Subject: Spider robot kit for our science range

Hello,

We make educational toys and need a motorised spider robot kit for children from eight years. It should run forward across the floor with all eight legs moving and its eyes lit. It needs an on/off control but no steering or remote control. We plan 60,000 a year.

The child builds it at home with one small cross-head screwdriver and should see how the movement works before closing the body. Our line can do soldering, hot work and heavy pressing beforehand.

Built up, it must stay within 190 mm long, 190 mm wide and 90 mm high, and weigh no more than 250 g with batteries. It runs on 3 V from ordinary household cells, draws about 1 W and lasts two hours on a set. On smooth indoor floors we want at least 0.15 m/s, two or more leg beats a second, and feet that visibly rise and fall by at least 8 mm.

Children will hold the legs or wheels while it runs, push it along by hand, and pick it up by one leg. None of this may break it or make it hot. Fingers must not reach the moving works from outside. It must satisfy EN 71-1 and EN 62115, so the batteries may be reached only with a tool, and the fastener must stay with its lid.

The body should be dark with bright markings whose colour cannot wear off. This is a cheap product, and cost matters in every piece.

We have a toolroom, presses, machining, moulding for hard and soft plastics, printing, painting and assembly lines. Our regular suppliers cover castings, wire and headed parts, rubber, circuit boards, small motors, fasteners and packaging.

Please send us a design that we can tool up for.

Kind regards,
Product management

# The design

## What the toy has to move

At the 250 g limit the spider weighs 2.5 N. Its normal work is small: rolling on a smooth floor and waving eight light legs. The hard cases come from the child, who may hold a leg, block the wheels, push the toy or lift it by one leg. The motor must therefore be able to stall without damage, and the gears should turn backwards.

## Roll or walk?

| Choice | Taken | Alternative | Why the alternative loses |
|---|---|---|---|
| Travel | Three wheels, legs for show | Walking on the legs | With four feet down, each carries 0.61 N at 43 mm, or 26 mN m. On a 5 mm tab that is 5.3 N. Four tabs with 0.2 friction above and below the cam need 8.5 N, or 34 mN m at a 4 mm crank. The motor gives 15. Each leg would also need a second motion to step. |
| Leg drive | One sliding cam frame | A camshaft on each side | Two shafts, eight cams and a second right-angle drive replace one moulding. |
| Cells | Two AAA | Two AA | AA cells are 4 mm thicker. They lift the top of the battery box from 30.2 to 34.2 mm, into the cam frame, whose underside is at 32. |
| Reduction | Crown and spur gears | Worm | A worm of this ratio locks when the toy is pushed by hand. |

The drive axle sits under the abdomen and one nose wheel under the chin, 93 mm apart. Three wheels always touch the floor. The cells lie between them, with the motor low in the tail.

## Eight legs from one stroke

Each leg is one rigid moulding on two 3.4 mm trunnions. A round nose 5 mm inboard of the pivot lies under the cam frame. The frame slides about 8 mm, and its 10° ramps push the noses down. Neighbouring ramps slope opposite ways, so neighbouring legs alternate. Each leg swings about 16°, which moves the feet at least 11 mm.

The leg's own weight returns it. A 5 g leg with its centre 33 mm out gives 1.6 mN m. At 163 rpm the swing needs 0.14 rad × (17 rad/s)² × 5 g × (40 mm)² = 0.3 mN m, so the nose stays on its ramp without a spring.

The pivots lie in the joint between base and shell. Each half forms half of every bearing, without side cores. With the shell off, each nose hooks under the cam rail and the leg stays put while the child fits the next.

The arm beside the pivot is the slim place. It is an I-section 3.8 mm deep and 6.4 wide, with a section modulus of 15 mm³. At 24 MPa it bears 24 × 15 / 51 = 7 N at the leg's widest point. That is bending alone. The outer legs are raked up to 26 mm fore or aft there, which also twists the arm and lowers the figure; by how much must be worked out.

## From 7,000 rpm to a scuttle

A size 130 motor gives 0.55 mN m at 7,000 rpm. The train is 44/10 × 44/10 × 36/18 × 40/36 = 43 to 1. An idler branch gives the wheels the same ratio.

- **Speed:** 7,000 / 43 = 163 rpm. On 24 mm wheels that is 0.2 m/s, with 2.7 leg beats a second.
- **Torque available:** 0.55 × 43 × 0.65 = 15 mN m, with four stages at 90% each.
- **Torque needed:** eight noses press with 0.3 N each. Friction on two faces makes about 1 N, or 4 mN m at the crank. Rolling at 5% of 2.5 N on a 12 mm radius adds 1.5 mN m.
- **Stall:** cells, fuse and leads limit the motor to 0.87 A, which gives 53 mN m. On the axle gear that is at most 53 / 5 = 10.6 N at the teeth. The root stress is 10.6 / (2.8 × 0.5 × 0.32) = 24 MPa, while moist PA6 yields at about 40.

Module 0.5 keeps the train between two cheeks 21 mm apart. Acetal and PA6 alternate at every mesh, so no teeth run on their own material. A cover under the belly carries the lower shaft and the axle up into half-bearings in the base. The toy's weight presses the axle into the base, not onto the cover's screws.

## Power, light and a held leg

The motor draws up to 0.3 A at rated load and the lamps 0.04 A: 0.34 A × 3 V = 1.0 W. With about 0.9 Ah in an alkaline AAA, that lasts 2.6 hours.

A latching switch under the head's button feeds three yellow LEDs, and the motor through a resettable fuse. LEDs and fuse aren't in the model yet and must be added to its board, so the lit eyes are still to be shown. The fuse holds 0.3 A and trips by 0.6 A. On cells worn to 2.4 V a stalled motor draws about 0.64 A, too close to be sure of a trip. The heat of a motor held just below 0.6 A must be worked out, and the fuse changed if it is too much.

Two leads run from the battery terminals and two from the motor, the latter through slotted ribs under the cam frame. They end in plugs of different pitch, 2.5 and 2 mm, which cannot be swapped.

## Colour without paint

Markings are separate orange mouldings, pressed through the legs or screwed from inside the shell. Wear cannot remove the colour. Raking the legs into a fan makes every leg and its two inlays a different shape, 24 in all. That buys the spider's stance at the price of tooling.

## Materials and processes

At 60,000 a year moulding suits nearly everything. Visible shells have 1.6 mm walls and mostly 1° to 4° of draft.

| Pieces | Material | Process and what it asks |
|---|---|---|
| Base, shell, head, hatch, gear cover, frame cover, motor strap | ABS | Moulded; only the base needs slides, for the upper shaft and nose pin |
| Legs, inlays, leaf, studs, button, wheels | ABS | Moulded; leg walls run along the pivot, the way the tool opens |
| Eye lens, fangs | Clear yellow PC | Moulded |
| Cam frame, nose wheel, pinion, reduction, idler and crank gears | Acetal | Moulded; gear gates kept off thrust faces |
| Rod, crown, cluster and axle gears | PA6 | Moulded |
| Tyres | TPE | Moulded, stretched over the hubs |
| Axle | C10C steel | Cold headed with a collar, knurled, nickel plated |
| Battery contacts | Phosphor bronze | Stamped, nickel plated |
| Board | FR4 | Etched and assembled |

Bought parts are the motor, switch, connectors, leads, cells, straight shafts, nose pin, washers, threaded insert and 22 screws.

## Who builds what

Our customer's line fits the insert, nose wheel, contacts, motor, board and head. It then presses in the upper shaft and screws on the gear cover with axle and lower gears.

The child lays in the cam frame, presses its cover onto four pegs, and adds crank and rod. Next come the legs with their inlays, then the shell with its markings and four screws. Cells and hatch come last, because two of those screws are driven through the empty battery box. For service, hatch and cells come out first, and then the four screws open the body.

## Check against the brief

| Target | Verdict |
|---|---|
| 190 × 190 × 90 mm | Met: about 171 × 168 × 82 at most, with legs moved by hand |
| 250 g | Met by estimate: first budget 190 g, pieces added up about 216 g; to be weighed |
| 3 V, 1 W, two hours | 3 V and 1.0 W met; 2.6 h calculated, to be tested |
| 0.15 m/s, two beats, 8 mm | Met at rated motor speed: 0.2 m/s, 2.7 beats, 11 mm at the shortest leg |
| Held legs or wheels | Fuse trips on fresh cells; heat on worn ones open; leg force near the crank's dead centres to be tested |
| Pushed by hand | Gears can be driven backwards; to be tested |
| Lifted by one leg | Arm sees 2.5 × 51 / 15 = 8.5 MPa in bending, against 24; twist to be added; bearings and shell joint to be tested |
| Fingers, EN 71-1, EN 62115 | Gears enclosed, hatch screwed and its screw captive; to be tested |
| Child assembly | One type of screwdriver; the wheels, turned by hand, work the legs before the shell goes on; this and the thumb force for press fits to be tested |
| Colour | Met: coloured through |
| Low cost | Not costed; 24 leg and inlay shapes are the main worry, to be priced before release and cut in number if too dear |

I accept these weak spots, except the first, which stays open:

- A hard pull above about 7 N, or less on an outer leg, can overload the arm. The arm beside the pivot must become stronger, and the buyer must say what pull a held leg has to bear.
- The feet stay at least 13 mm above the floor, so the illusion is weaker from low down.
- The nose wheel's lugs clear the floor by only 1.4 mm and the gear cover by 4.5 mm, which rules out carpet.
- The fangs lie below the board and catch only stray light.

design.py (build123d, millimetres) builds the pieces and their assembly, and ends with product, the parts list, where each made piece names the folder of its shop programs. Part 1 of 3:

FILE: design.py
"""Motorised spider robot kit. Sizes are in the spider's frame: +X toward the head, +Y to its left, the floor at z = 0."""
import math
from functools import cache

from build123d import *


FACING = Rot(0, 0, -90)  # the assembled spider looks along -y

# Outlines are corners (x, y, radius) or circles (x, y, radius) that a belt runs round, anticlockwise.
WALL = 1.6
DRAFT = 1
PLAY = 0.25  # running clearance between mouldings
GRIP, INLAY_PLAY = 0.04, 0.1  # a side: interference of a pressed inlay, clearance of a screwed one
CRUSH, RIB_D, RIB_LEAD, RIB_ANGLES = 0.2, 0.8, 0.6, (-20, 160)  # crush ribs
PIN_TIGHT, HUB_TIGHT = 0.02, 0.03  # interference on the diameter of a pin in its seat, and of a hub on its shaft
SEAM = 27  # base meets shell and head; the leg pivots lie in this plane
# x, z: the body's seam steps up before and behind the legs, has two teeth, and climbs to the tail
BODY_SEAM = [(40, SEAM), (39.2, 29.5), (29.6, 29.5), (28.6, SEAM), (-21.6, SEAM), (-22.6, 30), (-33.5, 30), (-38.2, 26), (-42.5, 27.8), (-44.8, 26.6), (-92, 43)]

# Shell
LEDGE = 39
SKIRT = [(38.5, 33.5, 9), (-25.5, 33.5, 0), (-27.2, 32.3, 0), (-66, 32, 25), (-83, 17.5, 2)]
SKIRT_CHAMFER = 0.9
BEAD = [(36, 30, 7), (-65.5, 29.3, 22), (-80, 17, 2)]
BEAD_TOP = 41
ABDOMEN = [(-42.5, 0, 27), (-67, 0, 25.6)]
ABDOMEN_DRAFT, ABDOMEN_EDGE = 4, 4.5
BACK_X, BACK_TOP, BACK_R = -33, 79, 112  # the abdomen's back is a cylinder across the body
RECESS = [(-21.5, 0, 5), (-27.5, 11, 14), (-39.5, 14.3, 1), (-43, 12.6, 1), (-62, 14.6, 30), (-85, 0, 1.5)]
RECESS_DEPTH = 3
DISCS = [(-31.8, 0, 6.3), (-46.6, 0, 7.1)]
DROP = [(-62.3, 0, 7.2), (-77, 0, 2)]
STRIP = [(-63.5, 16.9, 1.4), (-42, 16.7, 1.4)]
DISC_LOW, STRIP_HIGH = 0.3, 0.5
INLAY_OUTLINE = [(-24.6, 2.6, 3), (-39, 19.2, 3), (-66, 19.2, 2), (-70.5, 11.5, 3), (-80.6, 3, 2)]
INLAY_PLATE = (4.85, 6.25)  # depths under the back
INLAY_SCREWS = [(x, side * 9.3) for x in (-39.3, -68.5) for side in (1, -1)]
THORAX = [(41, 28.2, 19), (-41, 27, 21)]
THORAX_DRAFT, THORAX_EDGE = 1.5, 15
CROWN_X, CROWN_TOP, CROWN_R = -4, 73.8, 90  # sphere of the leaf's face; the thorax lies under it
LEAF_HIGH, PANEL_DEPTH, STUD_LOW = 3.6, 1.6, 0.7
PANEL = [(-14, 85, 0), (-7, 61, 9), (5.6, 60.5, 2), (8, 55.5, 2), (29.5, 55.5, 7), (45, 85, 0)]  # x, z: the sunken panel that leaf and studs stand in
LEAF = [(31.6, 0, 6), (28.8, 7.5, 12), (21.5, 12.6, 2), (19, 11.3, 2), (11, 13.3, 22), (3.7, 11.3, 2), (1.3, 12.6, 2), (-6.6, 7, 10)]
LEAF_SCREWS, LEAF_COLLAR = (4.6, 22), 7.4  # x; they draw leaf and stud ring together through the thorax
LEAF_HOLES = [
    [(-3.6, 2, 0.8), (3.2, 2, 0.8), (-0.7, 6.4, 0.8)],
    [(6.1, 2, 0.8), (10.3, 2, 0.8), (3, 10.2, 0.8), (0.6, 8.1, 0.8)],
    [(12.8, 2, 0.8), (17, 2, 0.8), (8.6, 11.3, 0.8), (5.4, 10.1, 0.8)],
    [(20.2, 2.2, 1.5), (27.3, 2.2, 1), (22.5, 8.2, 12), (11.6, 11.6, 0.8)]]
STUDS = [(-4.8, 13.9, 2.2), (2.8, 17, 2.9), (11, 18, 3.4), (19, 17, 3.1), (26.7, 13.7, 2.5)]
STUD_TILT = 24
STUD_CARRIER = (8.8, 10.1)  # depths under the leaf's face
KNOB_Y, KNOB_R, KNOB_LONG = 28.2, 4.1, 4
KNOBS = [(-11.8, 47), (1.2, 47), (14.2, 47), (30.2, 48.8)]  # x, top
ARCHES = [(-32, 38.5, 13.5, 28.2), (-42, 32.5, 12.5, 30.5)]  # x, z, radius, y of the face

# Head
DOME_AT, DOME_R = (47.5, 0, 33), 20.5
BAND = [(73, 4.5, 3), (68.5, 16, 13), (57.3, 22.6, 17), (32, 20.1, 0)]
BAND_TOP = ((40, 38.5), (73, 34))
COLLAR = [(21.3, 20, 0), (20.3, 48, 14), (9.7, 57.7, 2)]  # y, z
COLLAR_X = (33.6, 45.5)
EAR = [(16, 20, 0), (25.3, 20, 0), (24.6, 41, 9), (20.5, 47.5, 0.6), (16, 47.5, 0)]
EAR_X = (40.5, 44.7)
CREST = [(63.2, 3.7, 3.5), (52, 4.4, 20), (43, 7.6, 0)]
CREST_HIGH = 0.8
CREST_PANELS = [(52.4, 2.8, 7.4), (56, 2.6, 6.2), (59.3, 2.4, 5.6)]  # x, length, width
NOSE = [(6.4, 30, 0), (5.2, 39, 7), (0, 44.4, 1.5)]
NOSE_PLAN = [(71.8, 2.6, 2.5), (65, 7.6, 0), (58, 7.6, 0)]
NOSE_LEAN = 11
HOOD = [(5.4, 20, 0), (5, 31.5, 2), (2.2, 34.7, 2.5)]
HOOD_OUT = 0.5
EYES = [[(45.6, 11, 2.6), (53.8, 4.8, 2.4), (58.2, 9, 2.4), (50.6, 16.8, 3)],
        [(56.6, 11.6, 1.5), (63, 5.8, 1.2), (65, 7.7, 1.1), (59.7, 14.3, 1.6)]]
EYE_HIGH, EYE_DISH = 0.6, 0.4
EYE_SILL = 39.7  # a land under each small eye in place of a feather edge
LENS_FOOT, LENS_THICK = 38.5, 1.3
LENS_PEGS = [(47.2, 15.4), (61, 3.6)]  # they stand over the board, so that a finger cannot push the eyes in
PIPS = [(49, 22), (57.2, 21.5), (64.3, 18.4)]
PIP_D = 3.8
FANG = [(66.8, 7.8, 27.5, 7.6), (72, 7.8, 27.5, 7.4), (77.8, 6.8, 27, 4)]  # sections: x, y, z, size
FANG_DIMPLES = [(73.4, -1.1), (73.4, 1.1), (75.8, 0)]  # x, and y from the fang's middle
FANG_BRIDGE = 1.4
BUTTON_X, BUTTON_D, BUTTON_TOP, SCOOP_D = 48.2, 3.4, 57, 10
CHIN = 21.5

# Base
BELLY = 16
TAIL_PLAN = (-92.4, 13, 24)
TAIL_UNDER = [(-102, 39, 0), (-68, BELLY, 62)]  # x, z
BELLY_EDGE = 7.6
LIP_HIGH, LIP_THICK, LIP_PLAY = 1.5, 1.3, 0.15  # the rim steps up inside the shell at the front corners and round the tail
TAIL_RIBS, TAIL_RIB_X, TAIL_RIB_TOP = (-9, 0, 9), (-92, -84), 37  # y of each
RIM_NOTCH = (3, 1.5)  # width and depth, under each leg

# Legs: u is outward from the pivot, w up
PIVOT_Y = 29.5
LEGS = [(23, 0.58, 0.9), (10, 0.14, 1), (-3, -0.15, 1), (-16, -0.57, 0.95)]  # x of the root, rake, reach
LEG_THICK, KNEE_THICK, ARM_THICK, WEB, RIM = 9, 6, 6.4, 1.5, 1.3
RAKE_FROM = 8.5
THIGH = [(RAKE_FROM, -1.5, 1.5), (16.8, -1.5, 1.5), (36.8, 16.6, 50), (36.8, 44, 3.9), (29.85, 44, 3.9), (14.6, 4.9, 0.5), (RAKE_FROM, 4.9, 0)]
KNEE = [(34, 24, 0.4), (42.5, 15.3, 0.4), (52.6, 17, 0.4), (48.6, 33.8, 35), (35, 46.2, 5), (27.9, 45.6, 5.2), (27.3, 37.5, 1), (31, 36, 0.4)]
KNEE_POCKET = [(34.8, 25.2, 0.5), (43.1, 16.8, 0.5), (51.1, 18.2, 0.5), (47.3, 33.1, 30), (36.2, 43.2, 0.7)]
SHIN = [(42.2, -9.3, 1.6), (43.6, -9.3, 1.6), (54, -2.5, -8.7), (48.3, 14.8, 5), (69.7, 1.5, 30)]
ANKLE = (48.4, 15.2, 2)
BEADS = [(21.4, 9.8, 1.7), (25.5, 16.8, 2.3), (29.1, 25, 2.7), (31.8, 33.3, 2.3), (33.1, 39.8, 1.7)]
BAR = 1.7
THIGH_FLANGE = [(17.2, 6.5, 1.8), (22.6, 6.5, 2), (35.1, 21.5, 42), (35.1, 42.3, 2.2), (31, 42.3, 2.2)]
PAD = [(36.9, 25.3, 2), (42.3, 20.6, 2), (48.2, 23.3, 2), (43.2, 33.9, 2), (38.7, 33.9, 2)]
GUSSET = ((2.5, 4.9), (17.7, 12.4))
ARM_W = (1, 4.8)
TRUNNION_D, TRUNNION_L = 3.4, 10.4
TAB_BALL = (-5, 2.4, 1.6)
LEG_MID, LEG_TOP = 4.5, 17  # lift of a leg at mid stroke, and where its gusset meets the skirt; degrees
BEARING_X, BEARING_Y, CAP_THICK = ARM_THICK / 2 + PLAY, 26.4, 1.1  # ribs each side of a leg; those of the shell are thinner
LEG_PITCH = LEGS[0][0] - LEGS[1][0]
TABS = [LEGS[0][0] + LEG_PITCH * (0.5 - k) for k in range(len(LEGS) + 1)]  # x; they reach from the shell into the base beside the pivots
TAB_THICK, TAB_Y, TAB_END = 1.2, (27.8, SKIRT[0][1] - WALL - LIP_PLAY), 22.5

# Cam frame, at mid stroke
THROW, CRANK_POSE = 4, 39
STROKE_ROOM = THROW + 0.4
FRAME_X, FRAME_Y, FRAME_Z = (-22, 29), (17.2, 26), (32, 33.5)
RAIL_Y, RAMP, RAMP_HALF = 23.3, 10, 5.2  # inner face of the cam rail; angle and half length of each ramp
RAIL_EDGE = 25.5  # its outer face, which clears the shell's ribs with the frame askew in its guides
CROSS_BAR, WING_X, WING_Y = (-5, 8), (7.2, 17), 11.4  # the bar joins the rails by two wings
GUIDE_X, GUIDE_Y = (-20, 30.5), (20.4, 21.9)
FRAME_GAPS = (0.3, 0.05)  # over the guides, and under the cover that the legs press it against
WRIST = (-0.8, 44.5)  # x, z of the pin for the rod
WRIST_D, WRIST_END, CRANK_PIN_D, ROD_LENGTH, EYE_WALL = 3, -4.5, 4.6, 24.6, 1.4

# Frame cover: the upper rails, pressed on four pegs of the base
COVER_X, COVER_Z = (-5.5, 32.2), (FRAME_Z[1] + FRAME_GAPS[1], 37.9)
COVER_PEGS, PEG_Y, PEG_D, PEG_TOP, PEG_BOSS = (0.5, 28.7), 19.7, 4, 40, 6.6  # x of each pair
SOCKET_TOP = PEG_TOP + 0.3  # the front sockets are open here
SHOULDER = 3.5  # the guide rises to the cover so far behind its rear peg
COVER_BLOCK = (5.4, 24.4, 23.2, 51)  # x, x, outer y, top
COVER_BOX = (-9, 10.9, -3.8, 45)  # x, x, inner y, top
COVER_BARS = [(7.5, 10.9), (28.4, 31.8)]

# Gear train, drawn in the XZ plane; its third size is toward the right side. ISO 53 teeth.
MODULE, THINNING, SHIFT = 0.5, 0.05, 0.3
PINION, CROWN, REDUCER, CLUSTER, IDLER, AXLE_GEAR, CRANK = 10, (44, 10), (44, 18), (36, 18), 36, 20, 40  # teeth
UPPER = (-36, 35.5)
LOWER = (UPPER[0], UPPER[1] - MODULE * (CROWN[1] + REDUCER[0]) / 2)
CRANK_AT = tuple(c + MODULE * (CLUSTER[0] + CRANK) / 2 * f(math.radians(53)) for c, f in zip(UPPER, (math.cos, math.sin)))
REDUCER_FACE, CLUSTER_FACE, IDLER_FACE = (-4.6, -1.6), (-0.3, 2.8), (6.3, 9.1)
REDUCER_ENDS = (-5, 3.3)
CRANK_FACE, CRANK_HUB, ROD_FACE = (-0.2, 2.8), 6.5, (-3.1, -0.5)
SHAFT_D, SHAFT_L, SHAFT_PLAY, SHAFT_SLIP = 2, 26, 0.15, 0.05  # play in a gear, and in a seat
GEAR_BORE = SHAFT_D + SHAFT_PLAY
GEAR_HUB, THRUST_D, THRUST_HIGH = 6.4, 3.8, 0.5  # rings take the gears' end thrust, so that no gate's scar touches anything
IDLER_HUB = 6
CRANK_PIN_END = ROD_FACE[0] - 0.15
ROD_WASHER = (2.7, 6, 0.5)  # ISO 7089, M2.5

# The gears lie open between two cheeks of the base
CHEEK_Y, CHEEK_TOP = 10.5, 39.5  # inner face at the upper shaft
CROWN_END, CLUSTER_END, IDLER_END, CRANK_END = -9.4, CHEEK_Y - 0.2, CHEEK_Y - 0.35, CHEEK_Y + 2.3
SADDLE, SADDLE_HALF, SADDLE_TOP, SADDLE_PLAY = (3.45, 5.35), 5.7, CRANK_AT[1] + 3, 0.2  # the crank's hub lies in this saddle and in the right cheek
BAY_X = (-50.4, -23.5)  # the belly is open here, over the gear cover

# Road wheels and their axle
WHEEL_D, WHEEL_Y, HUB_D, AXLE_D = 24, (16.2, 21.2), 20, 3
TYRE_BORE = 19.5  # stretched over the hub
WHEEL_FLANGE, AXLE_HALF, AXLE_CHAMFER = 0.9, WHEEL_Y[1] - 1.5, 0.3  # the axle's ends seat on the floors of the wheels' bores
AXLE = (LOWER[0] - math.sqrt((MODULE * (IDLER + AXLE_GEAR) / 2) ** 2 - (LOWER[1] - WHEEL_D / 2) ** 2), WHEEL_D / 2)
AXLE_GEAR_HUB, AXLE_SEAT_D, AXLE_COLLAR = (3.5, IDLER_FACE[1] + 0.4), 3.6, (5, 1.4)  # the gear passes over the wheel's knurl, and stops on the collar
LUG_HALF, LUG_Y, AXLE_PLAY = 3.2, 13.4, 0.35  # bearings of the axle and the lower shaft; end play a side

# Gear cover under the belly
KEEL = [(-53.9, BELLY, 0), (-53.6, 4.5, 7), (-41, 4.5, 6), (-27.5, 9.6, 7), (-22.4, BELLY, 0)]  # x, z
KEEL_SCREWS, KEEL_BOSS_TOP = [(-57.5, 0), (-27.5, 15.6), (-27.5, -15.6)], 24.4

# Size 130 can motor, between the posts of the tail
MOTOR_D, MOTOR_FLATS, MOTOR_L, MOTOR_BOSS, MOTOR_TAIL, MOTOR_SHAFT = 20, 15, 25, (6, 1.6), (10, 2), (2, 9.5)
MOTOR_X, MOTOR_Y, CRADLE_TOP = UPPER[0] - 16.2, 3, 41  # its face and axis
MOTOR_TAG = (MOTOR_FLATS / 2 + 3, 4, -MOTOR_L + 2.5)
PINION_FACE = (2.4, 6.2)
STRAP_X, STRAP_Y, STRAP_Z = -56, 13.2, 52

# Nose wheel
NOSE_WHEEL, NOSE_WHEEL_D, NOSE_WHEEL_W = (46.8, 5), 10, 4
NOSE_LUG = (NOSE_WHEEL_W / 2 + 0.4, 4.9, 3.6)  # y, y, radius
NOSE_PIN, NOSE_PIN_END = 8, 3.8  # pressed in from the left, up to the floor of a blind hole

# Screws: 2.2 mm thread-forming
PILOT, CLEAR, BOSS_D, POST_D, WELL_D, SHELF = 1.8, 2.5, 4.4, 7.6, 5, 1.6
INLAY_SHELF, INLAY_PILOT = 1.5, 5.7
SHELL_POSTS, POST_TOP, SPIGOT = [(17.3, 7), (17.3, -7), (-72.3, 15), (-72.3, -15)], 43, 1.5
HEAD_POSTS = [(42.5, 14), (42.5, -14)]

# Battery box for two IEC R03 (AAA) cells
CELL_D, CELL_L, CELL_PIP, CELL_X, CELL_Y, CELL_Z = 10.3, 44.3, 1.2, -16.4, 5.4, 23.1
BOX_X, BOX_Y, BOX_ROOF = (CELL_X - 2.9, CELL_X + CELL_L + 2.9), 11.1, 28.6
CRADLES, CRADLE_D = (CELL_X + 8, CELL_X + CELL_L - 15), 10.7
CELL_FLOAT, STOP_Y, STOP_Z, STOP_LEAD = 0.5, 0.5, 19.4, 0.8  # a cell's way to its stops; their inner side, lower end and lead-in
HATCH_THICK, HATCH_LEDGE, HATCH_SCREW, TONGUES, TONGUE_W = 1.5, 0.8, (6, 15.3), (-6, 18), 8
HATCH_EAR, HATCH_SEAT = 3.5, BELLY - 1.5  # radius of the ear's pocket; z of the boss that carries the screw's head over the washer's recess
INSERT, HATCH_SCREW_L, RETAINER = (3, 4), 12, (1.97, 4.5, 0.5)  # brass insert M2; the washer that keeps the screw in the hatch
INSERT_FLANGE = (4.8, 0.5)  # the insert is set from inside, so that the screw draws its flange onto the boss
INSERT_Z = HATCH_SEAT + HATCH_SCREW_L - INSERT[1]
STRIP_T, STRIP_W, STRIP_R, CONTACT_PRESS = 0.25, 7, 1, 0.2
CONTACT_FREE = 5  # degrees further than it sits: each leg is pressed back 1.2, and 0.45 by the shortest cell
CONTACT_Z, CONTACT_BACK, CONTACT_FOOT, CONTACT_BENDS, CONTACT_TIP = 34.5, 2.9, 2.4, (95, 32), 3.4
TAG_W, TAG_FROM, TAG_R, TAG_HIGH, TAG_HOLE = 3, 2.6, 0.75, 5, (1.2, 3.6)  # solder tag behind a terminal's screw; its hole, and how high
CONTACT_SCREWS = [(CELL_X + CELL_L - CONTACT_BACK, CELL_Y), (CELL_X + CELL_L - CONTACT_BACK, -CELL_Y), (CELL_X + CONTACT_BACK, 0)]

# Board in the head
BOARD = [(63, 7, 2), (56, 15, 3), (47, 17.3, 3), (39, 17.3, 1.5)]
BOARD_Z, BOARD_T = 32.4, 1.6
SWITCH_SIZE, SWITCH_HIGH, SWITCH_PINS, PLUNGER_D, PLUNGER_TOP, TRAVEL = 8, 6.5, 5, 3, 46.2, 1.5
SWITCH_PIN_HOLE = 1
BOARD_PEGS, BOARD_PEG_HOLE = [(54.5, 12.3), (54.5, -12.3)], 2
# x, y, pitch, pin hole, height with plug: neither plug mates with the other's socket
CELL_SOCKET, MOTOR_SOCKET = (43.3, 8.1, 2.5, 1, 9.8), (43.2, -7.4, 2, 0.75, 8)  # JST XH, JST PH
LAMPS = [(54.5, 8.5), (54.5, -8.5), (60, 0)]
BUTTON_STOP, BUTTON_GAP, BUTTON_PLAY = 48, 0.4, 0.7  # the head keeps the button captive, but never holds the switch down
LEAD_RISE = (35.8, 38)  # x, z at which the leads turn up behind the board
LEAD_D, LEAD_CLIPS, CLIP_Y, CLIP_Z = 1, (-13, 25), -15, 28  # slotted ribs hold the motor leads under the cam frame


# Sketch and feature helpers

def slope(degrees):
    return math.tan(math.radians(degrees))


def both_sides(half):
    """A whole outline from its left half, front to rear."""
    return half + [(x, -y, r) for x, y, r in reversed(half) if y]


def other_side(corners):
    return [(x, -y, r) for x, y, r in reversed(corners)]


def arch(half):
    """A whole (y, z) outline from its half on the +y side, bottom to top."""
    return half + [(-y, z, r) for y, z, r in reversed(half) if y]


def rectangle(x0, x1, y0, y1, r=0):
    return [(x0, y0, r), (x1, y0, r), (x1, y1, r), (x0, y1, r)]


def closed(arcs):
    """A face from arcs (start, middle, end), or sharp corners, joined by straight lines."""
    edges = []
    for this, following in zip(arcs, arcs[1:] + arcs[:1]):
        if len(this) == 3:
            edges.append(Edge.make_three_point_arc(*this))
        edges.append(Edge.make_line(this[-1], following[0]))
    return Face(Wire(edges))


def rounded(corners, inset=0):
    """A polygon with rounded corners, moved inward by inset."""
    points, arcs = [Vector(x, y) for x, y, _ in corners], []
    for k, (_, _, r) in enumerate(corners):
        into, out = (points[k] - points[k - 1]).normalized(), (points[(k + 1) % len(points)] - points[k]).normalized()
        turn = math.atan2(into.cross(out).Z, into.dot(out))
        inward = Vector(0, 0, 1).cross(into + out).normalized()
        corner = points[k] + inward * (inset / math.cos(turn / 2))
        if not r:
            arcs.append([corner])
            continue
        r = max(r - inset * math.copysign(1, turn), 0.2)
        reach, rise = r * abs(math.tan(turn / 2)), r / math.cos(turn / 2) - r
        arcs.append([corner - into * reach, corner + inward * math.copysign(rise, turn), corner + out * reach])
    return closed(arcs)


def belt(circles, inset=0):
    """The outline of a belt round circles; a negative radius presses it in from outside."""
    circles = [(Vector(x, y), r - inset) for x, y, r in circles]
    if len(circles) == 1:
        return Face(Wire.make_circle(circles[0][1], Plane(circles[0][0])))
    normals = [math.atan2((b - a).Y, (b - a).X) - math.acos((r - s) / (b - a).length) for (a, r), (b, s) in zip(circles, circles[1:] + circles[:1])]
    arcs = []
    for k, (centre, r) in enumerate(circles):
        sweep = (normals[k] - normals[k - 1]) % math.copysign(math.tau, r)
        arcs.append([centre + Vector(math.cos(a), math.sin(a)) * r for a in (normals[k - 1] + sweep * t for t in (0, 0.5, 1))])
    return closed(arcs)


def drafted(outline, sizes, z0, z1, inset=0, draft=DRAFT, plane=Plane.XY):
    """A prism of that outline at z0, narrowing toward z1 by its draft."""
    ends = [(z0, inset), (z1, inset + abs(z1 - z0) * slope(draft))]
    return Solid.make_loft([plane.offset(z) * outline(sizes, i).outer_wire() for z, i in ends], ruled=True)


def pad(outline, sizes, z0, z1, inset=0, draft=DRAFT, plane=Plane.XY, mode=Mode.ADD):
    add(drafted(outline, sizes, z0, z1, inset, draft, plane), mode=mode)


def pocket(outline, sizes, z0, z1, inset=0, draft=DRAFT, plane=Plane.XY):
    pad(outline, sizes, z0, z1, inset, draft, plane, Mode.SUBTRACT)


def boss(x, y, d, z0, z1, draft=0, plane=Plane.XY, mode=Mode.ADD):
    """A round feature of diameter d at z0, narrowing toward z1."""
    at = Plane(plane.from_local_coords((x, y, z0)), plane.x_dir, plane.z_dir * math.copysign(1, z1 - z0))
    high = abs(z1 - z0)
    add(Solid.make_cone(d / 2, d / 2 - high * slope(draft), high, at) if draft else Solid.make_cylinder(d / 2, high, at), mode=mode)


def bore(x, y, d, z0, z1, draft=0, plane=Plane.XY):
    boss(x, y, d, z0, z1, draft, plane, Mode.SUBTRACT)


def block(x0, x1, y0, y1, z0, z1, draft=0, mode=Mode.ADD):
    pad(rounded, rectangle(*sorted((x0, x1)), *sorted((y0, y1))), z0, z1, 0, draft, mode=mode)


def ball(centre, r):
    """A sphere whose seam and poles lie below and beside it."""
    return Solid.make_sphere(r, Plane(centre, (0, 0, -1), (0, 1, 0)))


def crown(below):
    """The sphere that lies so far below the leaf's face."""
    return ball((CROWN_X, 0, CROWN_TOP - CROWN_R), CROWN_R - below)


def back(below):
    """The cylinder that lies so far below the abdomen's back."""
    return Solid.make_cylinder(BACK_R - below, 160, Plane((BACK_X, -80, BACK_TOP - BACK_R), (0, 0, -1), (0, 1, 0)))


def dome(below):
    return ball(DOME_AT, DOME_R - below)


def neck():
    """The arch in the body's front that the head's collar stands in."""
    return drafted(rounded, arch(COLLAR), COLLAR_X[0] - 0.3, COLLAR_X[1], -PLAY, 0, Plane.YZ)


def under_seam():
    """All that lies below the seam on which shell and head meet the base."""
    (x0, z0), (x1, z1) = BODY_SEAM[-2:]
    far = (2 * x1 - x0, 2 * z1 - z0)
    corners = [(far[0], -40), (130, -40), (130, SEAM), *BODY_SEAM[:-1], far]
    return drafted(rounded, [(x, z, 0) for x, z in corners], -80, 80, draft=0, plane=Plane.XZ) - neck().split(Plane.XY.offset(SEAM))


def softened(solid, r):
    """A prism with the edge round its top face rounded."""
    return solid.fillet(r, solid.faces().sort_by(Axis.Z)[-1].edges())


def edges_above(part, z):
    """The edges round the top face of a prism that starts below z."""
    return [e for e in part.faces().sort_by(Axis.Z)[-1].edges() if e.center().Z > z]


# The skin. Each body is built at any depth under its outside, which gives its hollow as well.

@cache
def abdomen(depth):
    with BuildPart() as part:
        pad(belt, ABDOMEN, BELLY - depth, 90, depth - (LEDGE - BELLY + depth) * slope(ABDOMEN_DRAFT), ABDOMEN_DRAFT)
        add(back(depth), mode=Mode.INTERSECT)
        fillet(edges_above(part, LEDGE), ABDOMEN_EDGE - depth)
        sunk = [(rounded, both_sides(RECESS))] + ([(belt, STRIP), (belt, other_side(STRIP))] if depth else [])
        for outline, sizes in sunk:
            add(drafted(outline, sizes, 80, 55, -depth - 0.1) - back(RECESS_DEPTH + depth), mode=Mode.SUBTRACT)
    return part.part


@cache
def thorax(depth):
    with BuildPart() as part:
        pad(rounded, both_sides(THORAX), LEDGE - 4, 76, depth - 4 * slope(THORAX_DRAFT), THORAX_DRAFT)
        add(crown(LEAF_HIGH - PANEL_DEPTH + depth), mode=Mode.INTERSECT)
        fillet(edges_above(part, LEDGE), THORAX_EDGE - depth)
    return part.part


@cache
def knob(top, side, depth):
    """An oblong knob with a faceted crown, whose ridge runs into the thorax; so does its hollow."""
    if depth:
        return drafted(belt, [(0, 0, KNOB_R), (0, -side * KNOB_LONG, KNOB_R - 0.3)], LEDGE - 3, top - 1.6 - depth, depth, 2)
    with BuildPart() as part:
        pad(belt, [(0, 0, KNOB_R), (0, -side * KNOB_LONG, KNOB_R)], LEDGE - 1, top, draft=1.5)
        with BuildPart(mode=Mode.INTERSECT):
            for z, r in ((top, 2.4), (top - 11, 10)):
                corners = [polar(r, a) for a in (0, 60, 120, 180)] + [Vector(-r, -12), Vector(r, -12)]
                with BuildSketch(Plane.XY.offset(z)):
                    Polygon(*[(c.X, side * c.Y) for c in corners[::side]], align=None)
            loft(ruled=True)
    return part.part


@cache
def wheel_arch(k, side, depth):
    """A rounded blister on the shell's flank, with a raised panel."""
    x, z, r, y = ARCHES[k]
    face = Plane((x, side * y, LEDGE), (1, 0, 0), (0, side, slope(4)))
    rise = (z - LEDGE) * -side
    with BuildPart() as part:
        boss(0, rise, 2 * (r - depth), -depth, -14, plane=face)
        if not depth:
            fillet(part.edges().filter_by(GeomType.CIRCLE), 1.3)
            boss(0, rise, 2 * r - 5.5, -0.5, 0.7, plane=face)
        block(x - 20, x + 20, -40, 40, LEDGE - 1.2 - depth, 70, mode=Mode.INTERSECT)
    return part.part


@cache
def skirt(depth):
    with BuildPart() as part:
        pad(rounded, both_sides(SKIRT), SEAM - 3, LEDGE - depth, depth - 3 * slope(DRAFT))
        if not depth:
            chamfer(edges_above(part, SEAM), SKIRT_CHAMFER)
    return part.part


@cache
def shell_skin(depth):
    """Abdomen, thorax with its sunken panel, skirt, bead, blisters and knobs as one body."""
    with BuildPart() as part:
        add(thorax(depth))
        add(drafted(rounded, PANEL, -40, 40, -depth, 0, Plane.XZ) - thorax(depth + PANEL_DEPTH), mode=Mode.SUBTRACT)
        add(abdomen(depth))
        add(skirt(depth))
        with BuildPart() as bead:
            pad(rounded, both_sides(BEAD), LEDGE - 3, BEAD_TOP - depth, depth, 3)
            if not depth:
                fillet(edges_above(bead, LEDGE), 1.6)
        for k in range(len(ARCHES)):
            add([wheel_arch(k, side, depth) for side in (1, -1)])
        add([Pos(x, side * KNOB_Y) * knob(top, side, depth) for x, top in KNOBS for side in (1, -1)])
    return part.part


def across(corners, x0, x1, depth=0, lean=2):
    """A (y, z) outline drawn along the body, with drafted end faces."""
    with BuildPart() as part:
        pad(rounded, corners, x0 - 2, x1 + 2, depth, 0, Plane.YZ)
        pad(rounded, rectangle(x0, x1, -40, 40), BELLY, 70, -(SEAM - BELLY) * slope(lean), lean, mode=Mode.INTERSECT)
    return part.part


@cache
def head_skin(depth):
    """Dome, collar and cheek band; outside also the crest, ears, nose and pips."""
    (x0, z0), (x1, z1) = BAND_TOP
    with BuildPart() as part:
        pad(rounded, both_sides(BAND), SEAM - 3, 45, depth - 3 * slope(2), 2)
        split(bisect_by=Plane((x0, 0, z0 - depth), z_dir=(z0 - z1, 0, x1 - x0)), keep=Keep.BOTTOM)
        if not depth:
            chamfer([e for e in edges_above(part, SEAM) if e.center().X > COLLAR_X[0]], 1.2)
        add(dome(depth) & drafted(rounded, rectangle(COLLAR_X[1] - 3.5, 80, -30, 30), DOME_AT[2], 60, draft=0))
        collar = across(arch(COLLAR), COLLAR_X[0] - 4, COLLAR_X[1] - depth, depth, 1)
        add(collar if depth else collar.fillet(0.9, [e for e in collar.faces().sort_by(Axis.X)[-1].edges() if e.center().Z > SEAM]))
        if not depth:
            add(dome(-CREST_HIGH) & drafted(rounded, both_sides(CREST), 42, 60))
            add(across(arch(NOSE), 58, 76) & drafted(rounded, both_sides(NOSE_PLAN), 32, 45, draft=NOSE_LEAN))
            for side in (1, -1):
                add(across(EAR if side > 0 else [(-y, z, r) for y, z, r in reversed(EAR)], *EAR_X))
                add((Pos(0, side * FANG[0][1]) * across(arch(HOOD), 62, 76)) & drafted(rounded, both_sides(BAND), SEAM - 1, 36, -HOOD_OUT, 2))
            add([Pos(x, side * y, SEAM) * pip(2.2) for x, y in PIPS for side in (1, -1)])
            block(0, COLLAR_X[0], -40, 40, SEAM - 8, 70, -0.5, Mode.SUBTRACT)
    return part.part


@cache
def pip(high):
    """One half of a round-ended pip on the cheek."""
    with BuildPart() as part:
        boss(0, 0, PIP_D, 0, high, DRAFT)
        fillet(part.edges().filter_by(GeomType.CIRCLE).sort_by(Axis.Z)[-1 if high > 0 else 0], 1.3)
    return part.part


@cache
def base_skin(depth):
    """The tray, its rising tail and the chin."""
    top = BODY_SEAM[-1][1] + 4
    plan = [SKIRT[0], (*SKIRT[1][:2], 200), SKIRT[3], TAIL_PLAN]
    with BuildPart() as part:
        pad(rounded, both_sides(plan), top, 0, depth - (top - SEAM) * slope(DRAFT))
        pad(rounded, [(60, BELLY, 0), (60, 90, 0), (TAIL_UNDER[0][0], 90, 0), *TAIL_UNDER], -50, 50, depth, 0, Plane.XZ, Mode.INTERSECT)
        under = [f for f in part.faces() if f.normal_at().Z < -0.5]
        fillet([e for f in under for e in f.edges() if sum(e in g.edges() for g in under) == 1], BELLY_EDGE - depth)
        with BuildPart() as chin:
            pad(rounded, both_sides(BAND), SEAM + 3, CHIN + depth, depth - 3 * slope(2), 2)
            fillet([e for e in chin.faces().sort_by(Axis.Z)[0].edges() if e.center().X > 40], 3.2 - depth)
        if not depth:
            add([Pos(x, side * y, SEAM) * pip(-3.8) for x, y in PIPS for side in (1, -1)])
    return part.part


# Legs

def raked(shape, k):
    """A flat leg part raked fore or aft; its walls stay along the pivot, the way the mould opens."""
    _, rake, reach = LEGS[k]
    return shape.transform_geometry(Matrix([[reach, 0, 0, RAKE_FROM * (1 - reach)], [0, 1, 0, 0], [rake, 0, 1, -rake * RAKE_FROM], [0, 0, 0, 1]])).fix()


def beads(grow=0):
    """The outline of the five beads on their bar."""
    with BuildSketch() as sketch:
        for u, w, r in BEADS:
            with Locations((u, w)):
                Circle(r + grow)
        for a, b in zip(BEADS, BEADS[1:]):
            add(belt([(*a[:2], BAR / 2 + grow), (*b[:2], BAR / 2 + grow)]))
    return sketch.sketch


def gusset_w(u):
    (u0, w0), (u1, w1) = GUSSET
    return w0 + (w1 - w0) * (u - u0) / (u1 - u0)


@cache
def leg_blade():
    """Thigh, knee and shin: rims on both faces of a web, with windows for the inlays."""
    with BuildPart() as part:
        add(softened(drafted(rounded, KNEE, 0, KNEE_THICK / 2), 0.35))
        pocket(rounded, KNEE_POCKET, KNEE_THICK / 2, WEB / 2)
        for outline, sizes in ((rounded, THIGH), (belt, SHIN)):
            add(softened(drafted(outline, sizes, 0, LEG_THICK / 2), 0.5))
            pocket(outline, sizes, LEG_THICK / 2, WEB / 2, RIM)
        boss(*ANKLE[:2], 2 * ANKLE[2], 0, LEG_THICK / 2 - 1, DRAFT)
        pad(rounded, [(RAKE_FROM, ARM_W[1] - 0.4, 0), (14.8, ARM_W[1] - 0.4, 0), (*GUSSET[1], 0), (RAKE_FROM, gusset_w(RAKE_FROM), 0)], 0, WEB / 2, draft=0)
        mirror(about=Plane.XY)
        extrude(beads(), WEB, both=True, mode=Mode.SUBTRACT)
        extrude(rounded(PAD), WEB, both=True, mode=Mode.SUBTRACT)
    return part.part


@cache
def make_leg(k, side=1):
    """Leg k, counted from the head, about its pivot: X to the left, Y up, Z forward."""
    if side < 0:
        return right_hand(make_leg(k))
    u, w, r = TAB_BALL
    with BuildPart() as part:
        arm = [(u - 0.4, w - 1.2, 0.4), (-2, -0.2, 0.4), (-1.9, -2, 1.4), (2, -2, 1.9), (2, ARM_W[0], 0.5),
               (RAKE_FROM + 0.8, ARM_W[0], 0), (RAKE_FROM + 0.8, ARM_W[1], 0), (1.5, ARM_W[1], 1), (-0.5, w + 0.5, 1), (u - 0.4, w + 0.5, 0.4)]
        pad(rounded, arm, 0, ARM_THICK / 2)
        pocket(belt, [(2.1, sum(ARM_W) / 2, 0.6), (RAKE_FROM - 0.8, sum(ARM_W) / 2, 0.6)], ARM_THICK / 2, WEB / 2)
        boss(0, 0, TRUNNION_D, 0, TRUNNION_L / 2)
        chamfer(part.faces().sort_by(Axis.Z)[-1].edges(), 0.3)
        pad(rounded, [(GUSSET[0][0], ARM_W[1] - 0.4, 0), (RAKE_FROM, ARM_W[1] - 0.4, 0), (RAKE_FROM, gusset_w(RAKE_FROM), 0), (*GUSSET[0], 0)], 0, WEB / 2, draft=0)
        mirror(about=Plane.XY)
        add(ball((u, w, 0), r))
        add(raked(leg_blade(), k))
    return part.part


def crush_rib(at, z0=-WEB / 2, z1=WEB / 2):
    """A rib along a press fit, with a lead-in beyond z1; it yields, and so takes up the scatter of both parts"""
    boss(at.X, at.Y, RIB_D, z0, z1)
    boss(at.X, at.Y, RIB_D, z1, z1 + math.copysign(RIB_LEAD, z1 - z0), 25)


@cache
def thigh_inlay():
    """Five beads on a bar, pressed through the thigh from behind up to their flange."""
    with BuildPart() as part:
        pad(rounded, THIGH_FLANGE, -WEB / 2, -WEB / 2 - 1.8)
        pocket(rounded, THIGH_FLANGE, -WEB / 2 - 1.8, -WEB / 2 - 1.35, 0.8, 20)
        extrude(beads(GRIP), WEB / 2, both=True)
        for a, b in zip(BEADS, BEADS[1:]):
            pad(belt, [(*a[:2], BAR / 2), (*b[:2], BAR / 2)], WEB / 2, LEG_THICK / 2 - 1.1, -GRIP)
        for u, w, r in BEADS:
            boss(u, w, 2 * (r + GRIP), WEB / 2, LEG_THICK / 2 - 0.3, 2)
        for u, w, r in BEADS[1:-1]:
            bore(u, w, 2 * r - 2.2, -WEB / 2 - 1.8, LEG_THICK / 2 - 1.7, DRAFT)
            for angle in RIB_ANGLES:
                crush_rib(Vector(u, w) + polar(r + CRUSH - RIB_D / 2, angle))
    return part.part


@cache
def knee_inlay():
    """A hollow five-sided pad, pressed through the knee from behind up to its flange."""
    sides = rounded(PAD, RIB_D / 2 - CRUSH).edges().filter_by(GeomType.LINE)
    with BuildPart() as part:
        pad(rounded, PAD, -WEB / 2, WEB / 2, -GRIP, 0)
        pad(rounded, PAD, WEB / 2, KNEE_THICK / 2 + 0.7, -GRIP, 2)
        fillet(part.faces().sort_by(Axis.Z)[-1].edges(), 0.6)
        pad(rounded, PAD, -WEB / 2, -WEB / 2 - 1.3, -0.6)
        pocket(rounded, PAD, -WEB / 2 - 1.3, KNEE_THICK / 2 - 0.7, 1.3, 2)
        for side in sides:
            crush_rib(side.center())
    return part.part


@cache
def make_thigh_inlay(k, side=1):
    return raked(thigh_inlay(), k) if side > 0 else right_hand(make_thigh_inlay(k))


@cache
def make_knee_inlay(k, side=1):
    return raked(knee_inlay(), k) if side > 0 else right_hand(make_knee_inlay(k))


def right_hand(left):
    """The mirrored piece for the right side."""
    with BuildPart() as part:
        add(left)
        mirror(about=Plane.YZ, mode=Mode.REPLACE)
    return part.part


# Shell and its inlays

def leg_notches():
    """Openings in the skirt for each leg's arm and its gusset."""
    sizes = ((ARM_THICK / 2 + PLAY + 0.1, 33.4), (WEB / 2 + 0.45, 35.2))
    return [drafted(rounded, rectangle(x - half, x + half, *sorted((side * (PIVOT_Y + 1.5), side * (PIVOT_Y + 6)))), SEAM - 1, top, draft=0.7)
            for x, _, _ in LEGS for side in (1, -1) for half, top in sizes]


def bearing_ribs(z, thick):
    """A rib each side of every leg, from the seam to z."""
    return [drafted(rounded, rectangle(*sorted((x + fore * BEARING_X, x + fore * (BEARING_X + thick))), *sorted((side * BEARING_Y, side * (SKIRT[0][1] - 0.9)))),
                    z, SEAM, -abs(z - SEAM) * slope(0.5), 0.5) for x, _, _ in LEGS for side in (1, -1) for fore in (1, -1)]


def tab(x, side):
    """A tab of the shell, pointed to find its socket in the base."""
    y0, y1 = TAB_Y
    outline = [(y0 + 0.9, TAB_END, 0.5), (y1 - 1.4, TAB_END, 0.5), (y1 - 0.05, TAB_END + 2, 0.5), (y1 + 0.03, SEAM + 4, 0), (y0 - 0.04, SEAM + 4, 0), (y0 + 0.04, TAB_END + 1.4, 0.5)]
    blade = drafted(rounded, rectangle(x - TAB_THICK / 2, x + TAB_THICK / 2, -40, 40), 50, TAB_END - 1, (SEAM - 50) * slope(0.5), 0.5)
    return blade & drafted(rounded, outline if side > 0 else [(-y, z, r) for y, z, r in reversed(outline)], x - 2, x + 2, draft=0, plane=Plane.YZ)


def trunnion_seats():
    return [Solid.make_cylinder((TRUNNION_D + PLAY) / 2, TRUNNION_L, Plane((x - TRUNNION_L / 2, side * PIVOT_Y, SEAM), (0, 1, 0), (1, 0, 0)))
            for x, _, _ in LEGS for side in (1, -1)]


def hanging_boss(x, y, z, top):
    """A screw boss that hangs down to z."""
    boss(x, y, BOSS_D + 2 * (top - z) * slope(0.5), top, z, 0.5)


def hanging_rib(x0, x1, y0, y1, z, top):
    """A rib that has those sizes at its lower end z."""
    pad(rounded, rectangle(*sorted((x0, x1)), *sorted((y0, y1))), top, z, (z - top) * slope(0.5), 0.5)


def pilot_pin(x, y, z0, z1, mode=Mode.ADD):
    """The form of a cored hole for a thread-forming screw, with a lead-in at z0."""
    boss(x, y, PILOT, z0, z1, 0.5, mode=mode)
    boss(x, y, PILOT + 0.6, z0, z0 + math.copysign(0.3, z1 - z0), 45, mode=mode)


def pilot_hole(x, y, z0, z1):
    pilot_pin(x, y, z0, z1, Mode.SUBTRACT)


def crown_z(x, y, below):
    return CROWN_TOP - CROWN_R + math.sqrt((CROWN_R - below) ** 2 - (x - CROWN_X) ** 2 - y ** 2)


def back_z(x, below):
    return BACK_TOP - BACK_R + math.sqrt((BACK_R - below) ** 2 - (x - BACK_X) ** 2)


def leaf_seat(x):
    """Height at which a bar of the stud ring bears on the thorax's collar."""
    return crown_z(x, 13, STUD_CARRIER[0]) - 0.3


def ring_bar(x):
    """A bar across the stud ring"""
    return rectangle(x - 1.6, x + 1.6, -15, 15)


def inlay_seat(x):
    """Height at which the abdomen inlay is screwed to a boss of the shell."""
    return back_z(x, RECESS_DEPTH + WALL) - 6


def stud_cones(inset):
    return [drafted(belt, [(x, side * y, r)], 50, 80, inset - 0.2, 0.7) for x, y, r in STUDS for side in (1, -1)]


def marking_cones(inset):
    """The abdomen's two discs, drop and two strips, as tall prisms."""
    return [drafted(belt, sizes, 58, 83, inset - 0.2, 0.7) for sizes in (DISCS[:1], DISCS[1:], DROP, STRIP, other_side(STRIP))]


@cache
def make_shell():
    with BuildPart() as hanging:  # ribs and bosses under the roof
        add(bearing_ribs(50, CAP_THICK))
        for x in TABS:
            for side in (1, -1):
                hanging_rib(x - TAB_THICK / 2, x + TAB_THICK / 2, side * TAB_Y[0], side * (SKIRT[0][1] - 0.9), SEAM, 50)
        for x, y in SHELL_POSTS:
            hanging_boss(x, y, POST_TOP - SPIGOT, 74)
        for x, y in INLAY_SCREWS:
            hanging_boss(x, y, inlay_seat(x), back_z(x, 2))
        for x in LEAF_SCREWS:
            boss(x, 0, LEAF_COLLAR, 72, leaf_seat(x), 0.5)
        # ribs that hold down the cam frame's tail and its cover
        rib = BEARING_X + CAP_THICK / 2
        for x, z in ((LEGS[3][0] + rib, COVER_Z[0]), (LEGS[2][0] + rib, COVER_Z[1] + 0.1), (LEGS[0][0] - rib, COVER_Z[1] + 0.1)):
            for side in (1, -1):
                hanging_rib(x - 0.75, x + 0.75, side * (RAIL_Y + 0.7), side * 27, z, 70)
        # one rib closes the crank's saddles, and one keeps its gear against them
        x, z = CRANK_AT
        hanging_rib(x - 0.7, x + 0.7, -SADDLE[1] - 0.5, 0.4 - CHEEK_Y, z + CRANK_HUB / 2 + 0.1, 78)
        face, end = PLAY - CRANK_FACE[0], z + THROW + CRANK_PIN_D / 2 + EYE_WALL + 0.5
        hanging_rib(x + 0.6, x + 6.6, face + 0.5, face + 1.5, end, 78)
        pad(rounded, [(face + 0.5, end, 0), (face + 1, end, 0), (face + 1, 78, 0), (face - 0.17, 78, 0), (face, end + 0.6, 0)], x + 0.9, x + 6.3, draft=0, plane=Plane.YZ)
    with BuildPart() as holes:
        for x in LEAF_SCREWS:
            boss(x, 0, BOSS_D + PLAY + 0.1, 74, leaf_seat(x) - 1, 0.5)
        for x, y in INLAY_SCREWS:
            pilot_pin(x, y, inlay_seat(x), inlay_seat(x) + INLAY_PILOT)
        for x, y in SHELL_POSTS:
            pilot_pin(x, y, POST_TOP - SPIGOT, 59)
        add([cone - crown(12) for cone in stud_cones(-INLAY_PLAY)] + marking_cones(-INLAY_PLAY))
        add([under_seam(), neck(), *leg_notches(), *trunnion_seats()])
    with BuildPart() as part:
        add(shell_skin(0))
        add(shell_skin(WALL) - hanging.part, mode=Mode.SUBTRACT)
        add(holes.part, mode=Mode.SUBTRACT)
        add([tab(x, side) for x in TABS for side in (1, -1)])
    return part.part


@cache
def make_leaf():
    with BuildPart() as part:
        pad(rounded, both_sides(LEAF), 55, 80, -0.3)
        add(crown(0), mode=Mode.INTERSECT)
        chamfer(part.faces().filter_by(GeomType.SPHERE)[0].edges(), 0.6)
        add(crown(LEAF_HIGH), mode=Mode.SUBTRACT)
        for hole in LEAF_HOLES:
            pocket(rounded, hole, 76, 58)
            pocket(rounded, other_side(hole), 76, 58)
        for x in LEAF_SCREWS:
            end = leaf_seat(x) + 0.2
            boss(x, 0, BOSS_D, crown_z(x, 0, LEAF_HIGH) + 1.2, end, 0.5)
            pilot_hole(x, 0, end, end + INLAY_PILOT)
    return part.part


@cache
def make_stud_ring():
    """Ten studs on a domed ring, pushed up through the thorax."""
    with BuildPart() as part:
        with BuildSketch(Plane.XY.offset(48)):
            ring = STUDS + other_side(STUDS)
            for (x0, y0, r0), (x1, y1, r1) in zip(ring, ring[1:] + ring[:1]):
                add(belt([(x0, y0, 2), (x1, y1, 2)]))
                add(belt([(x0, y0, r0 + 0.7)]))
        extrude(amount=30)
        add(crown(STUD_CARRIER[0]), mode=Mode.INTERSECT)
        for cone, (x, y) in zip(stud_cones(0), [(x, side * y) for x, y, _ in STUDS for side in (1, -1)]):
            top = Plane((x, y, crown_z(x, y, STUD_LOW)), z_dir=((x - CROWN_X) / CROWN_R, math.copysign(slope(STUD_TILT), y), 1))
            add(softened(cone.split(top, Keep.BOTTOM), 0.5))
        add(crown(STUD_CARRIER[1]), mode=Mode.SUBTRACT)
        for x in LEAF_SCREWS:
            top = leaf_seat(x)
            pad(rounded, ring_bar(x), top - INLAY_SHELF, top, draft=0)
            boss(x, 0, BOSS_D + 2.4, top - INLAY_SHELF, top)
            bore(x, 0, LEAF_COLLAR + PLAY, top + 2, top, DRAFT)
            bore(x, 0, CLEAR, top - INLAY_SHELF, top)
        with BuildPart(mode=Mode.SUBTRACT):
            for x, y, r in STUDS + other_side(STUDS):
                boss(x, y, 2 * r - 2.2, 55, crown_z(x, y, STUD_LOW) - r * slope(STUD_TILT) - 1, 0.7)
    return part.part

@cache
def make_abdomen_inlay():
    """Discs, drop and strips on one curved plate, screwed up under the abdomen's roof."""
    with BuildPart() as part:
        pad(rounded, both_sides(INLAY_OUTLINE), 56, 80, draft=0)
        add(back(INLAY_PLATE[0]), mode=Mode.INTERSECT)
        for cone, below, edge in zip(marking_cones(0), [DISC_LOW] * 3 + [-STRIP_HIGH] * 2, [1] * 3 + [0.5] * 2):
            add(softened((cone & back(below)).solid(), edge))
        add(back(INLAY_PLATE[1]), mode=Mode.SUBTRACT)
        for x, y in INLAY_SCREWS:
            seat = inlay_seat(x)
            add(drafted(belt, [(x, y, BOSS_D / 2 + 1.6)], 80, seat - INLAY_SHELF, draft=0.5) & back(sum(INLAY_PLATE) / 2))
            bore(x, y, BOSS_D + PLAY + 0.3, seat + 9, seat, 0.5)
            bore(x, y, CLEAR, seat - INLAY_SHELF, seat)
        add([drafted(belt, sizes, 58, 83, 1.2) & back(DISC_LOW + 1.5) for sizes in (DISCS[:1], DISCS[1:], DROP)], mode=Mode.SUBTRACT)
    return part.part


# Head

def eye_cones(inset):
    return [drafted(rounded, sizes, DOME_AT[2] - 3, 58, inset - 0.2, 0.7) for eye in EYES for sizes in (eye, other_side(eye))]


def fang_section(k, side, inset=0):
    x, y, z, size = FANG[k]
    return Plane.YZ.offset(x) * rounded(rectangle(side * y - size / 2, side * y + size / 2, z - size / 2, z + size / 2, size / 3.5), inset).outer_wire()


def fang_notches():
    """Openings for the fangs, half in the head and half in the chin."""
    x, y, z, size = FANG[0]
    return [drafted(rounded, [(side * y + a * (size / 2 + b), c, r) for a, b, c, r in
                              ((1, 0.05, z - size / 2 - 0.1, 2.1), (1, 0.2, SEAM, 0), (1, 0.05, z + size / 2 + 0.1, 2.1),
                               (-1, 0.05, z + size / 2 + 0.1, 2.1), (-1, 0.2, SEAM, 0), (-1, 0.05, z - size / 2 - 0.1, 2.1))],
                    x, x + 9, draft=0, plane=Plane.YZ) for side in (1, -1)]


@cache
def make_head():
    scoop = DOME_AT[2] + DOME_R + CREST_HIGH + 0.2
    with BuildPart() as room:
        add(head_skin(WALL))
        pad(belt, [(63, 0, 1.8), (67, 0, 1.5)], SEAM + 3, 40.5, draft=2)  # cores out the nose
        with BuildPart(mode=Mode.SUBTRACT):
            for x, y in HEAD_POSTS:
                hanging_boss(x, y, BOARD_Z + BOARD_T, 60)
            boss(BUTTON_X, 0, BUTTON_D + 3.2, 58, BUTTON_STOP, DRAFT)
            boss(BUTTON_X, 0, SCOOP_D + 2 * WALL, 60, scoop - WALL, 2)
    with BuildPart() as part:
        add(head_skin(0))
        add(room.part, mode=Mode.SUBTRACT)
        add(under_seam(), mode=Mode.SUBTRACT)
        add(eye_cones(GRIP), mode=Mode.SUBTRACT)
        with BuildPart(mode=Mode.SUBTRACT):
            for side, eye in ((1, EYES[1]), (-1, other_side(EYES[1]))):
                add(Pos(1.1, side) * drafted(rounded, eye, EYE_SILL, 50, 0.25, -0.7))
            add(fang_notches())
            for x, length, width in CREST_PANELS:
                add(drafted(rounded, rectangle(x - length / 2, x + length / 2, -width / 2, width / 2, 0.5), 56, 46) - dome(0.5 - CREST_HIGH))
            boss(BUTTON_X, 0, SCOOP_D, 60, scoop, 2)
            boss(BUTTON_X, 0, BUTTON_D + BUTTON_PLAY, BUTTON_STOP, 60, 0.5)
            boss(BUTTON_X, 0, BUTTON_D + BUTTON_PLAY + 0.6, BUTTON_STOP, BUTTON_STOP + 0.3, 45)
            for x, y in HEAD_POSTS:
                pilot_pin(x, y, BOARD_Z + BOARD_T, 49)
    return part.part


@cache
def make_eye_lens():
    """Four dished eyes on a cap that seats inside the dome."""
    with BuildPart() as part:
        pad(rounded, both_sides([(69, 9, 0), (58, 20, 0), (45.6, 20, 0), (45.6, 9, 1), (52.6, 3.2, 1)]), LENS_FOOT, 56)
        add(dome(WALL), mode=Mode.INTERSECT)
        add([cone & dome(-EYE_HIGH) for cone in eye_cones(0)])
        add([drafted(rounded, sizes, 58, LENS_FOOT, inset, 0.7) - dome(EYE_DISH - EYE_HIGH)
             for eye, inset in zip(EYES, (1.2, 1.05)) for sizes in (eye, other_side(eye))], mode=Mode.SUBTRACT)
        add(dome(WALL + LENS_THICK), mode=Mode.SUBTRACT)
        split(bisect_by=Plane.XY.offset(LENS_FOOT))
        for x, y in LENS_PEGS:
            add([drafted(belt, [(x, side * y, 1.1)], 50, BOARD_Z + BOARD_T + PLAY, draft=0.5) & dome(WALL + 0.5) for side in (1, -1)])
    return part.part


@cache
def make_fangs():
    """Two hollow, dimpled fangs on a bridge that stands in a slot of the chin."""
    (x, y, z, size), root, tip = FANG[0], Vector(*FANG[1][:2], FANG[1][2] + FANG[1][3] / 2), Vector(*FANG[2][:2], FANG[2][2] + FANG[2][3] / 2)
    with BuildPart() as part:
        pad(rounded, rectangle(-y - size / 2 - 0.8, y + size / 2 + 0.8, z - size / 2 - 0.4, z + size / 2 + 0.4, 2), x - FANG_BRIDGE, x, plane=Plane.YZ)
        for side in (1, -1):
            fang = Solid.make_loft([fang_section(k, side) for k in range(3)], ruled=True)
            add(fang.fillet(0.8, fang.faces().sort_by(Axis.X)[-1].edges()))
            hollow = [Pos(-FANG_BRIDGE) * fang_section(0, side, 1.4), fang_section(1, side, 1.5), Pos(-2) * fang_section(2, side, 1.1)]
            add(Solid.make_loft(hollow, ruled=True), mode=Mode.SUBTRACT)
            for along, aside in FANG_DIMPLES:
                on_top = root + (tip - root) * ((along - root.X) / (tip.X - root.X))
                add(ball((along + 0.7, side * on_top.Y + aside, on_top.Z + 1.85), 2.2), mode=Mode.SUBTRACT)
    return part.part


@cache
def make_button():
    """Three crush ribs hold it on the switch's plunger, and its flange keeps it in the head."""
    with BuildPart() as part:
        boss(0, 0, BUTTON_D, BUTTON_STOP - BUTTON_GAP, BUTTON_TOP, 0.5)
        fillet(part.edges().filter_by(GeomType.CIRCLE).sort_by(Axis.Z)[-1], 0.6)
        boss(0, 0, PLUNGER_D + 2.6, PLUNGER_TOP - 2, BUTTON_STOP - BUTTON_GAP, DRAFT)
        bore(0, 0, PLUNGER_D - HUB_TIGHT, PLUNGER_TOP - 2, PLUNGER_TOP)
        bore(0, 0, PLUNGER_D + 0.5, PLUNGER_TOP - 2, PLUNGER_TOP - 1.7, 45)
        for angle in (0, 120, 240):
            crush_rib(polar((PLUNGER_D + RIB_D) / 2 - CRUSH, angle), PLUNGER_TOP, PLUNGER_TOP - 1.1)
    return part.part


# Base

def hatch_outline(grow):
    """The hatch with its screw ear and the roots of its tongues."""
    with BuildSketch() as sketch:
        add(rounded(rectangle(*BOX_X, -BOX_Y, BOX_Y, 1), -HATCH_LEDGE - grow))
        add(belt([(HATCH_SCREW[0], BOX_Y, HATCH_EAR), (*HATCH_SCREW, HATCH_EAR)], -grow))
        for x in TONGUES:
            add(rounded(rectangle(x - TONGUE_W / 2, x + TONGUE_W / 2, -BOX_Y - WALL - 0.1, -BOX_Y), -grow))
    return sketch.sketch


def screw_well(x, y, seat):
    """The form of a well from underneath, down which a screw reaches the shelf under seat."""
    boss(x, y, WELL_D + 2 * (seat - 10) * slope(0.5), 10, seat - SHELF, 0.5)
    boss(x, y, CLEAR, seat - SHELF, seat + 1)


def post(x, y, d, z0, top):
    """A post of diameter d at its top."""
    boss(x, y, d + 2 * (top - z0) * slope(0.5), z0, top, 0.5)


def wall(x0, x1, y0, y1, z0, top):
    """A rib with those sizes at its top."""
    pad(rounded, rectangle(*sorted((x0, x1)), *sorted((y0, y1))), z0, top, -abs(top - z0) * slope(0.5), 0.5)


def u_slot(u, z, d, top, a0, a1, plane):
    """A half-round seat that is open upward, with a lead-in at top."""
    pocket(belt, [(u, z, d / 2), (u, z + 20, d / 2 + 0.2)], a0, a1, draft=0, plane=plane)
    pocket(rounded, [(u - d / 2 + 0.2, top - 1.2, 0), (u + d / 2 - 0.2, top - 1.2, 0), (u + d / 2 + 0.7, top + 0.3, 0), (u - d / 2 - 0.7, top + 0.3, 0)], a0, a1, draft=0, plane=plane)


def rim_lip(outline, sizes, inset, x0, x1, y0):
    """The step of the rim between x0 and x1 and outboard of y0; inset is the shell's inner face at the pivots' height."""
    with BuildPart() as part:
        add(drafted(outline, sizes, BELLY, 46, inset + LIP_PLAY - (SEAM - BELLY) * slope(DRAFT)) & Pos(0, 0, LIP_HIGH) * under_seam())
        add(drafted(outline, sizes, BELLY, 46, inset - 0.9, 0) & Pos(0, 0, -0.3) * under_seam())
        pocket(outline, sizes, 47, BELLY - 1, inset + LIP_PLAY + LIP_THICK, 0.5)
        block(x0, x1, -40, 40, BELLY, 47, 0.5, Mode.INTERSECT)
        if y0:
            block(x0 - 1, x1 + 1, -y0, y0, 47, BELLY - 1, 0.5, Mode.SUBTRACT)
    return part.part


def rim_notches():
    half, deep = RIM_NOTCH[0] / 2, RIM_NOTCH[1]
    return [drafted(rounded, rectangle(x - half, x + half, *sorted((side * (PIVOT_Y + 1), side * (PIVOT_Y + 6)))), SEAM + 1, SEAM - deep, draft=3) for x, _, _ in LEGS for side in (1, -1)]


def lower_seats():
    """Notches from below for the uprights of the gear cover, with the upper half of the lower shaft's seats"""
    x, z = LOWER
    with BuildPart() as part:
        for side in (1, -1):
            block(x - LUG_HALF - 0.2, x + LUG_HALF + 0.2, side * (CHEEK_Y - 0.4), side * WHEEL_Y[0], BELLY - 1, z, 0.5)
            boss(x, z, SHAFT_D + SHAFT_SLIP, side * (CHEEK_Y - 0.25), side * LUG_Y, plane=Plane.XZ)
    return part.part


def thrust_window():
    """Room for the steel that rises along the left cheek to form the underside of the crown gear's thrust ring"""
    x, z = UPPER
    return drafted(rounded, rectangle(x - THRUST_D / 2 - 0.4, x + THRUST_D / 2 + 0.4, CHEEK_Y - 5, CHEEK_Y + 0.3), BELLY - 1, z, draft=0.5)


@cache
def gear_cheeks():
    """Two cheeks for the shafts, the crank's saddles and the wall at the motor's face."""
    (x, z), rear, front = CRANK_AT, MOTOR_X + 0.8, BOX_X[0] - 0.5
    inner = CHEEK_Y + (SADDLE_TOP - UPPER[1]) * slope(0.5)
    saddle = [(x + SADDLE_HALF + 0.35, BELLY, 0), (x + SADDLE_HALF, SADDLE_TOP, 1.2), (x - SADDLE_HALF, SADDLE_TOP, 1.2)]
    left = [(front, BELLY, 0), (front - 0.2, BOX_ROOF, 0), (UPPER[0] + 5, CHEEK_TOP, 3)]
    right = [*saddle, (x - SADDLE_HALF - 3, CHEEK_TOP, 2)]
    with BuildPart() as part:
        for (y0, y1), profile in (((inner, inner + 1.4), left + [(rear, CHEEK_TOP, 0), (rear, BELLY, 0)]), ((-inner - 1.4, -inner), right + [(rear, CHEEK_TOP, 0), (rear, BELLY, 0)]),
                                  ((-SADDLE[1], -SADDLE[0]), saddle + [(x - SADDLE_HALF - 0.35, BELLY, 0)])):
            with BuildPart():
                wall(rear - 5, front + 5, y0, y1, BELLY, SADDLE_TOP)
                pad(rounded, profile, -20, 20, draft=0, plane=Plane.XZ, mode=Mode.INTERSECT)
        wall(BOX_X[0] - WALL + 0.2, BOX_X[0] - 0.1, 0.5 - SADDLE[1], -inner - 0.5, BOX_ROOF, z - CRANK_HUB / 2 - 1)
        for s0, s1 in (SADDLE, (inner, inner + 1.4)):
            u_slot(x, z, CRANK_HUB - 2 * (s0 - CRANK_FACE[1]) * slope(0.5) + SADDLE_PLAY, SADDLE_TOP, s0 - 0.4, s1 + 0.4, Plane.XZ)
        for side in (1, -1):
            wall(UPPER[0] - 2.5, UPPER[0] + 2.5, side * (CHEEK_Y + 0.8), side * (SHAFT_L / 2 - 0.03), LOWER[1], CHEEK_TOP - 0.8)
        wall(MOTOR_X + 0.2, MOTOR_X + 1.6, -inner - 1.7, inner + 1.7, BELLY, CRADLE_TOP)
        u_slot(MOTOR_Y, UPPER[1], MOTOR_BOSS[0] + 0.1, CRADLE_TOP, MOTOR_X - 1, MOTOR_X + 3, Plane.YZ)
        add(thrust_window(), mode=Mode.SUBTRACT)
        boss(*UPPER, THRUST_D, -CHEEK_Y - 0.8, CROWN_END - 0.1, plane=Plane.XZ)  # the pinion thrusts the crown gear against this ring
        bore(*UPPER, SHAFT_D - PIN_TIGHT, -SHAFT_L, 0, plane=Plane.XZ)
        bore(*UPPER, SHAFT_D + 0.8, -SHAFT_L / 2 - 0.1, 0.35 - SHAFT_L / 2, 45, Plane.XZ)
        bore(*UPPER, SHAFT_D + SHAFT_SLIP, CHEEK_Y - 1, SHAFT_L, plane=Plane.XZ)
    return part.part
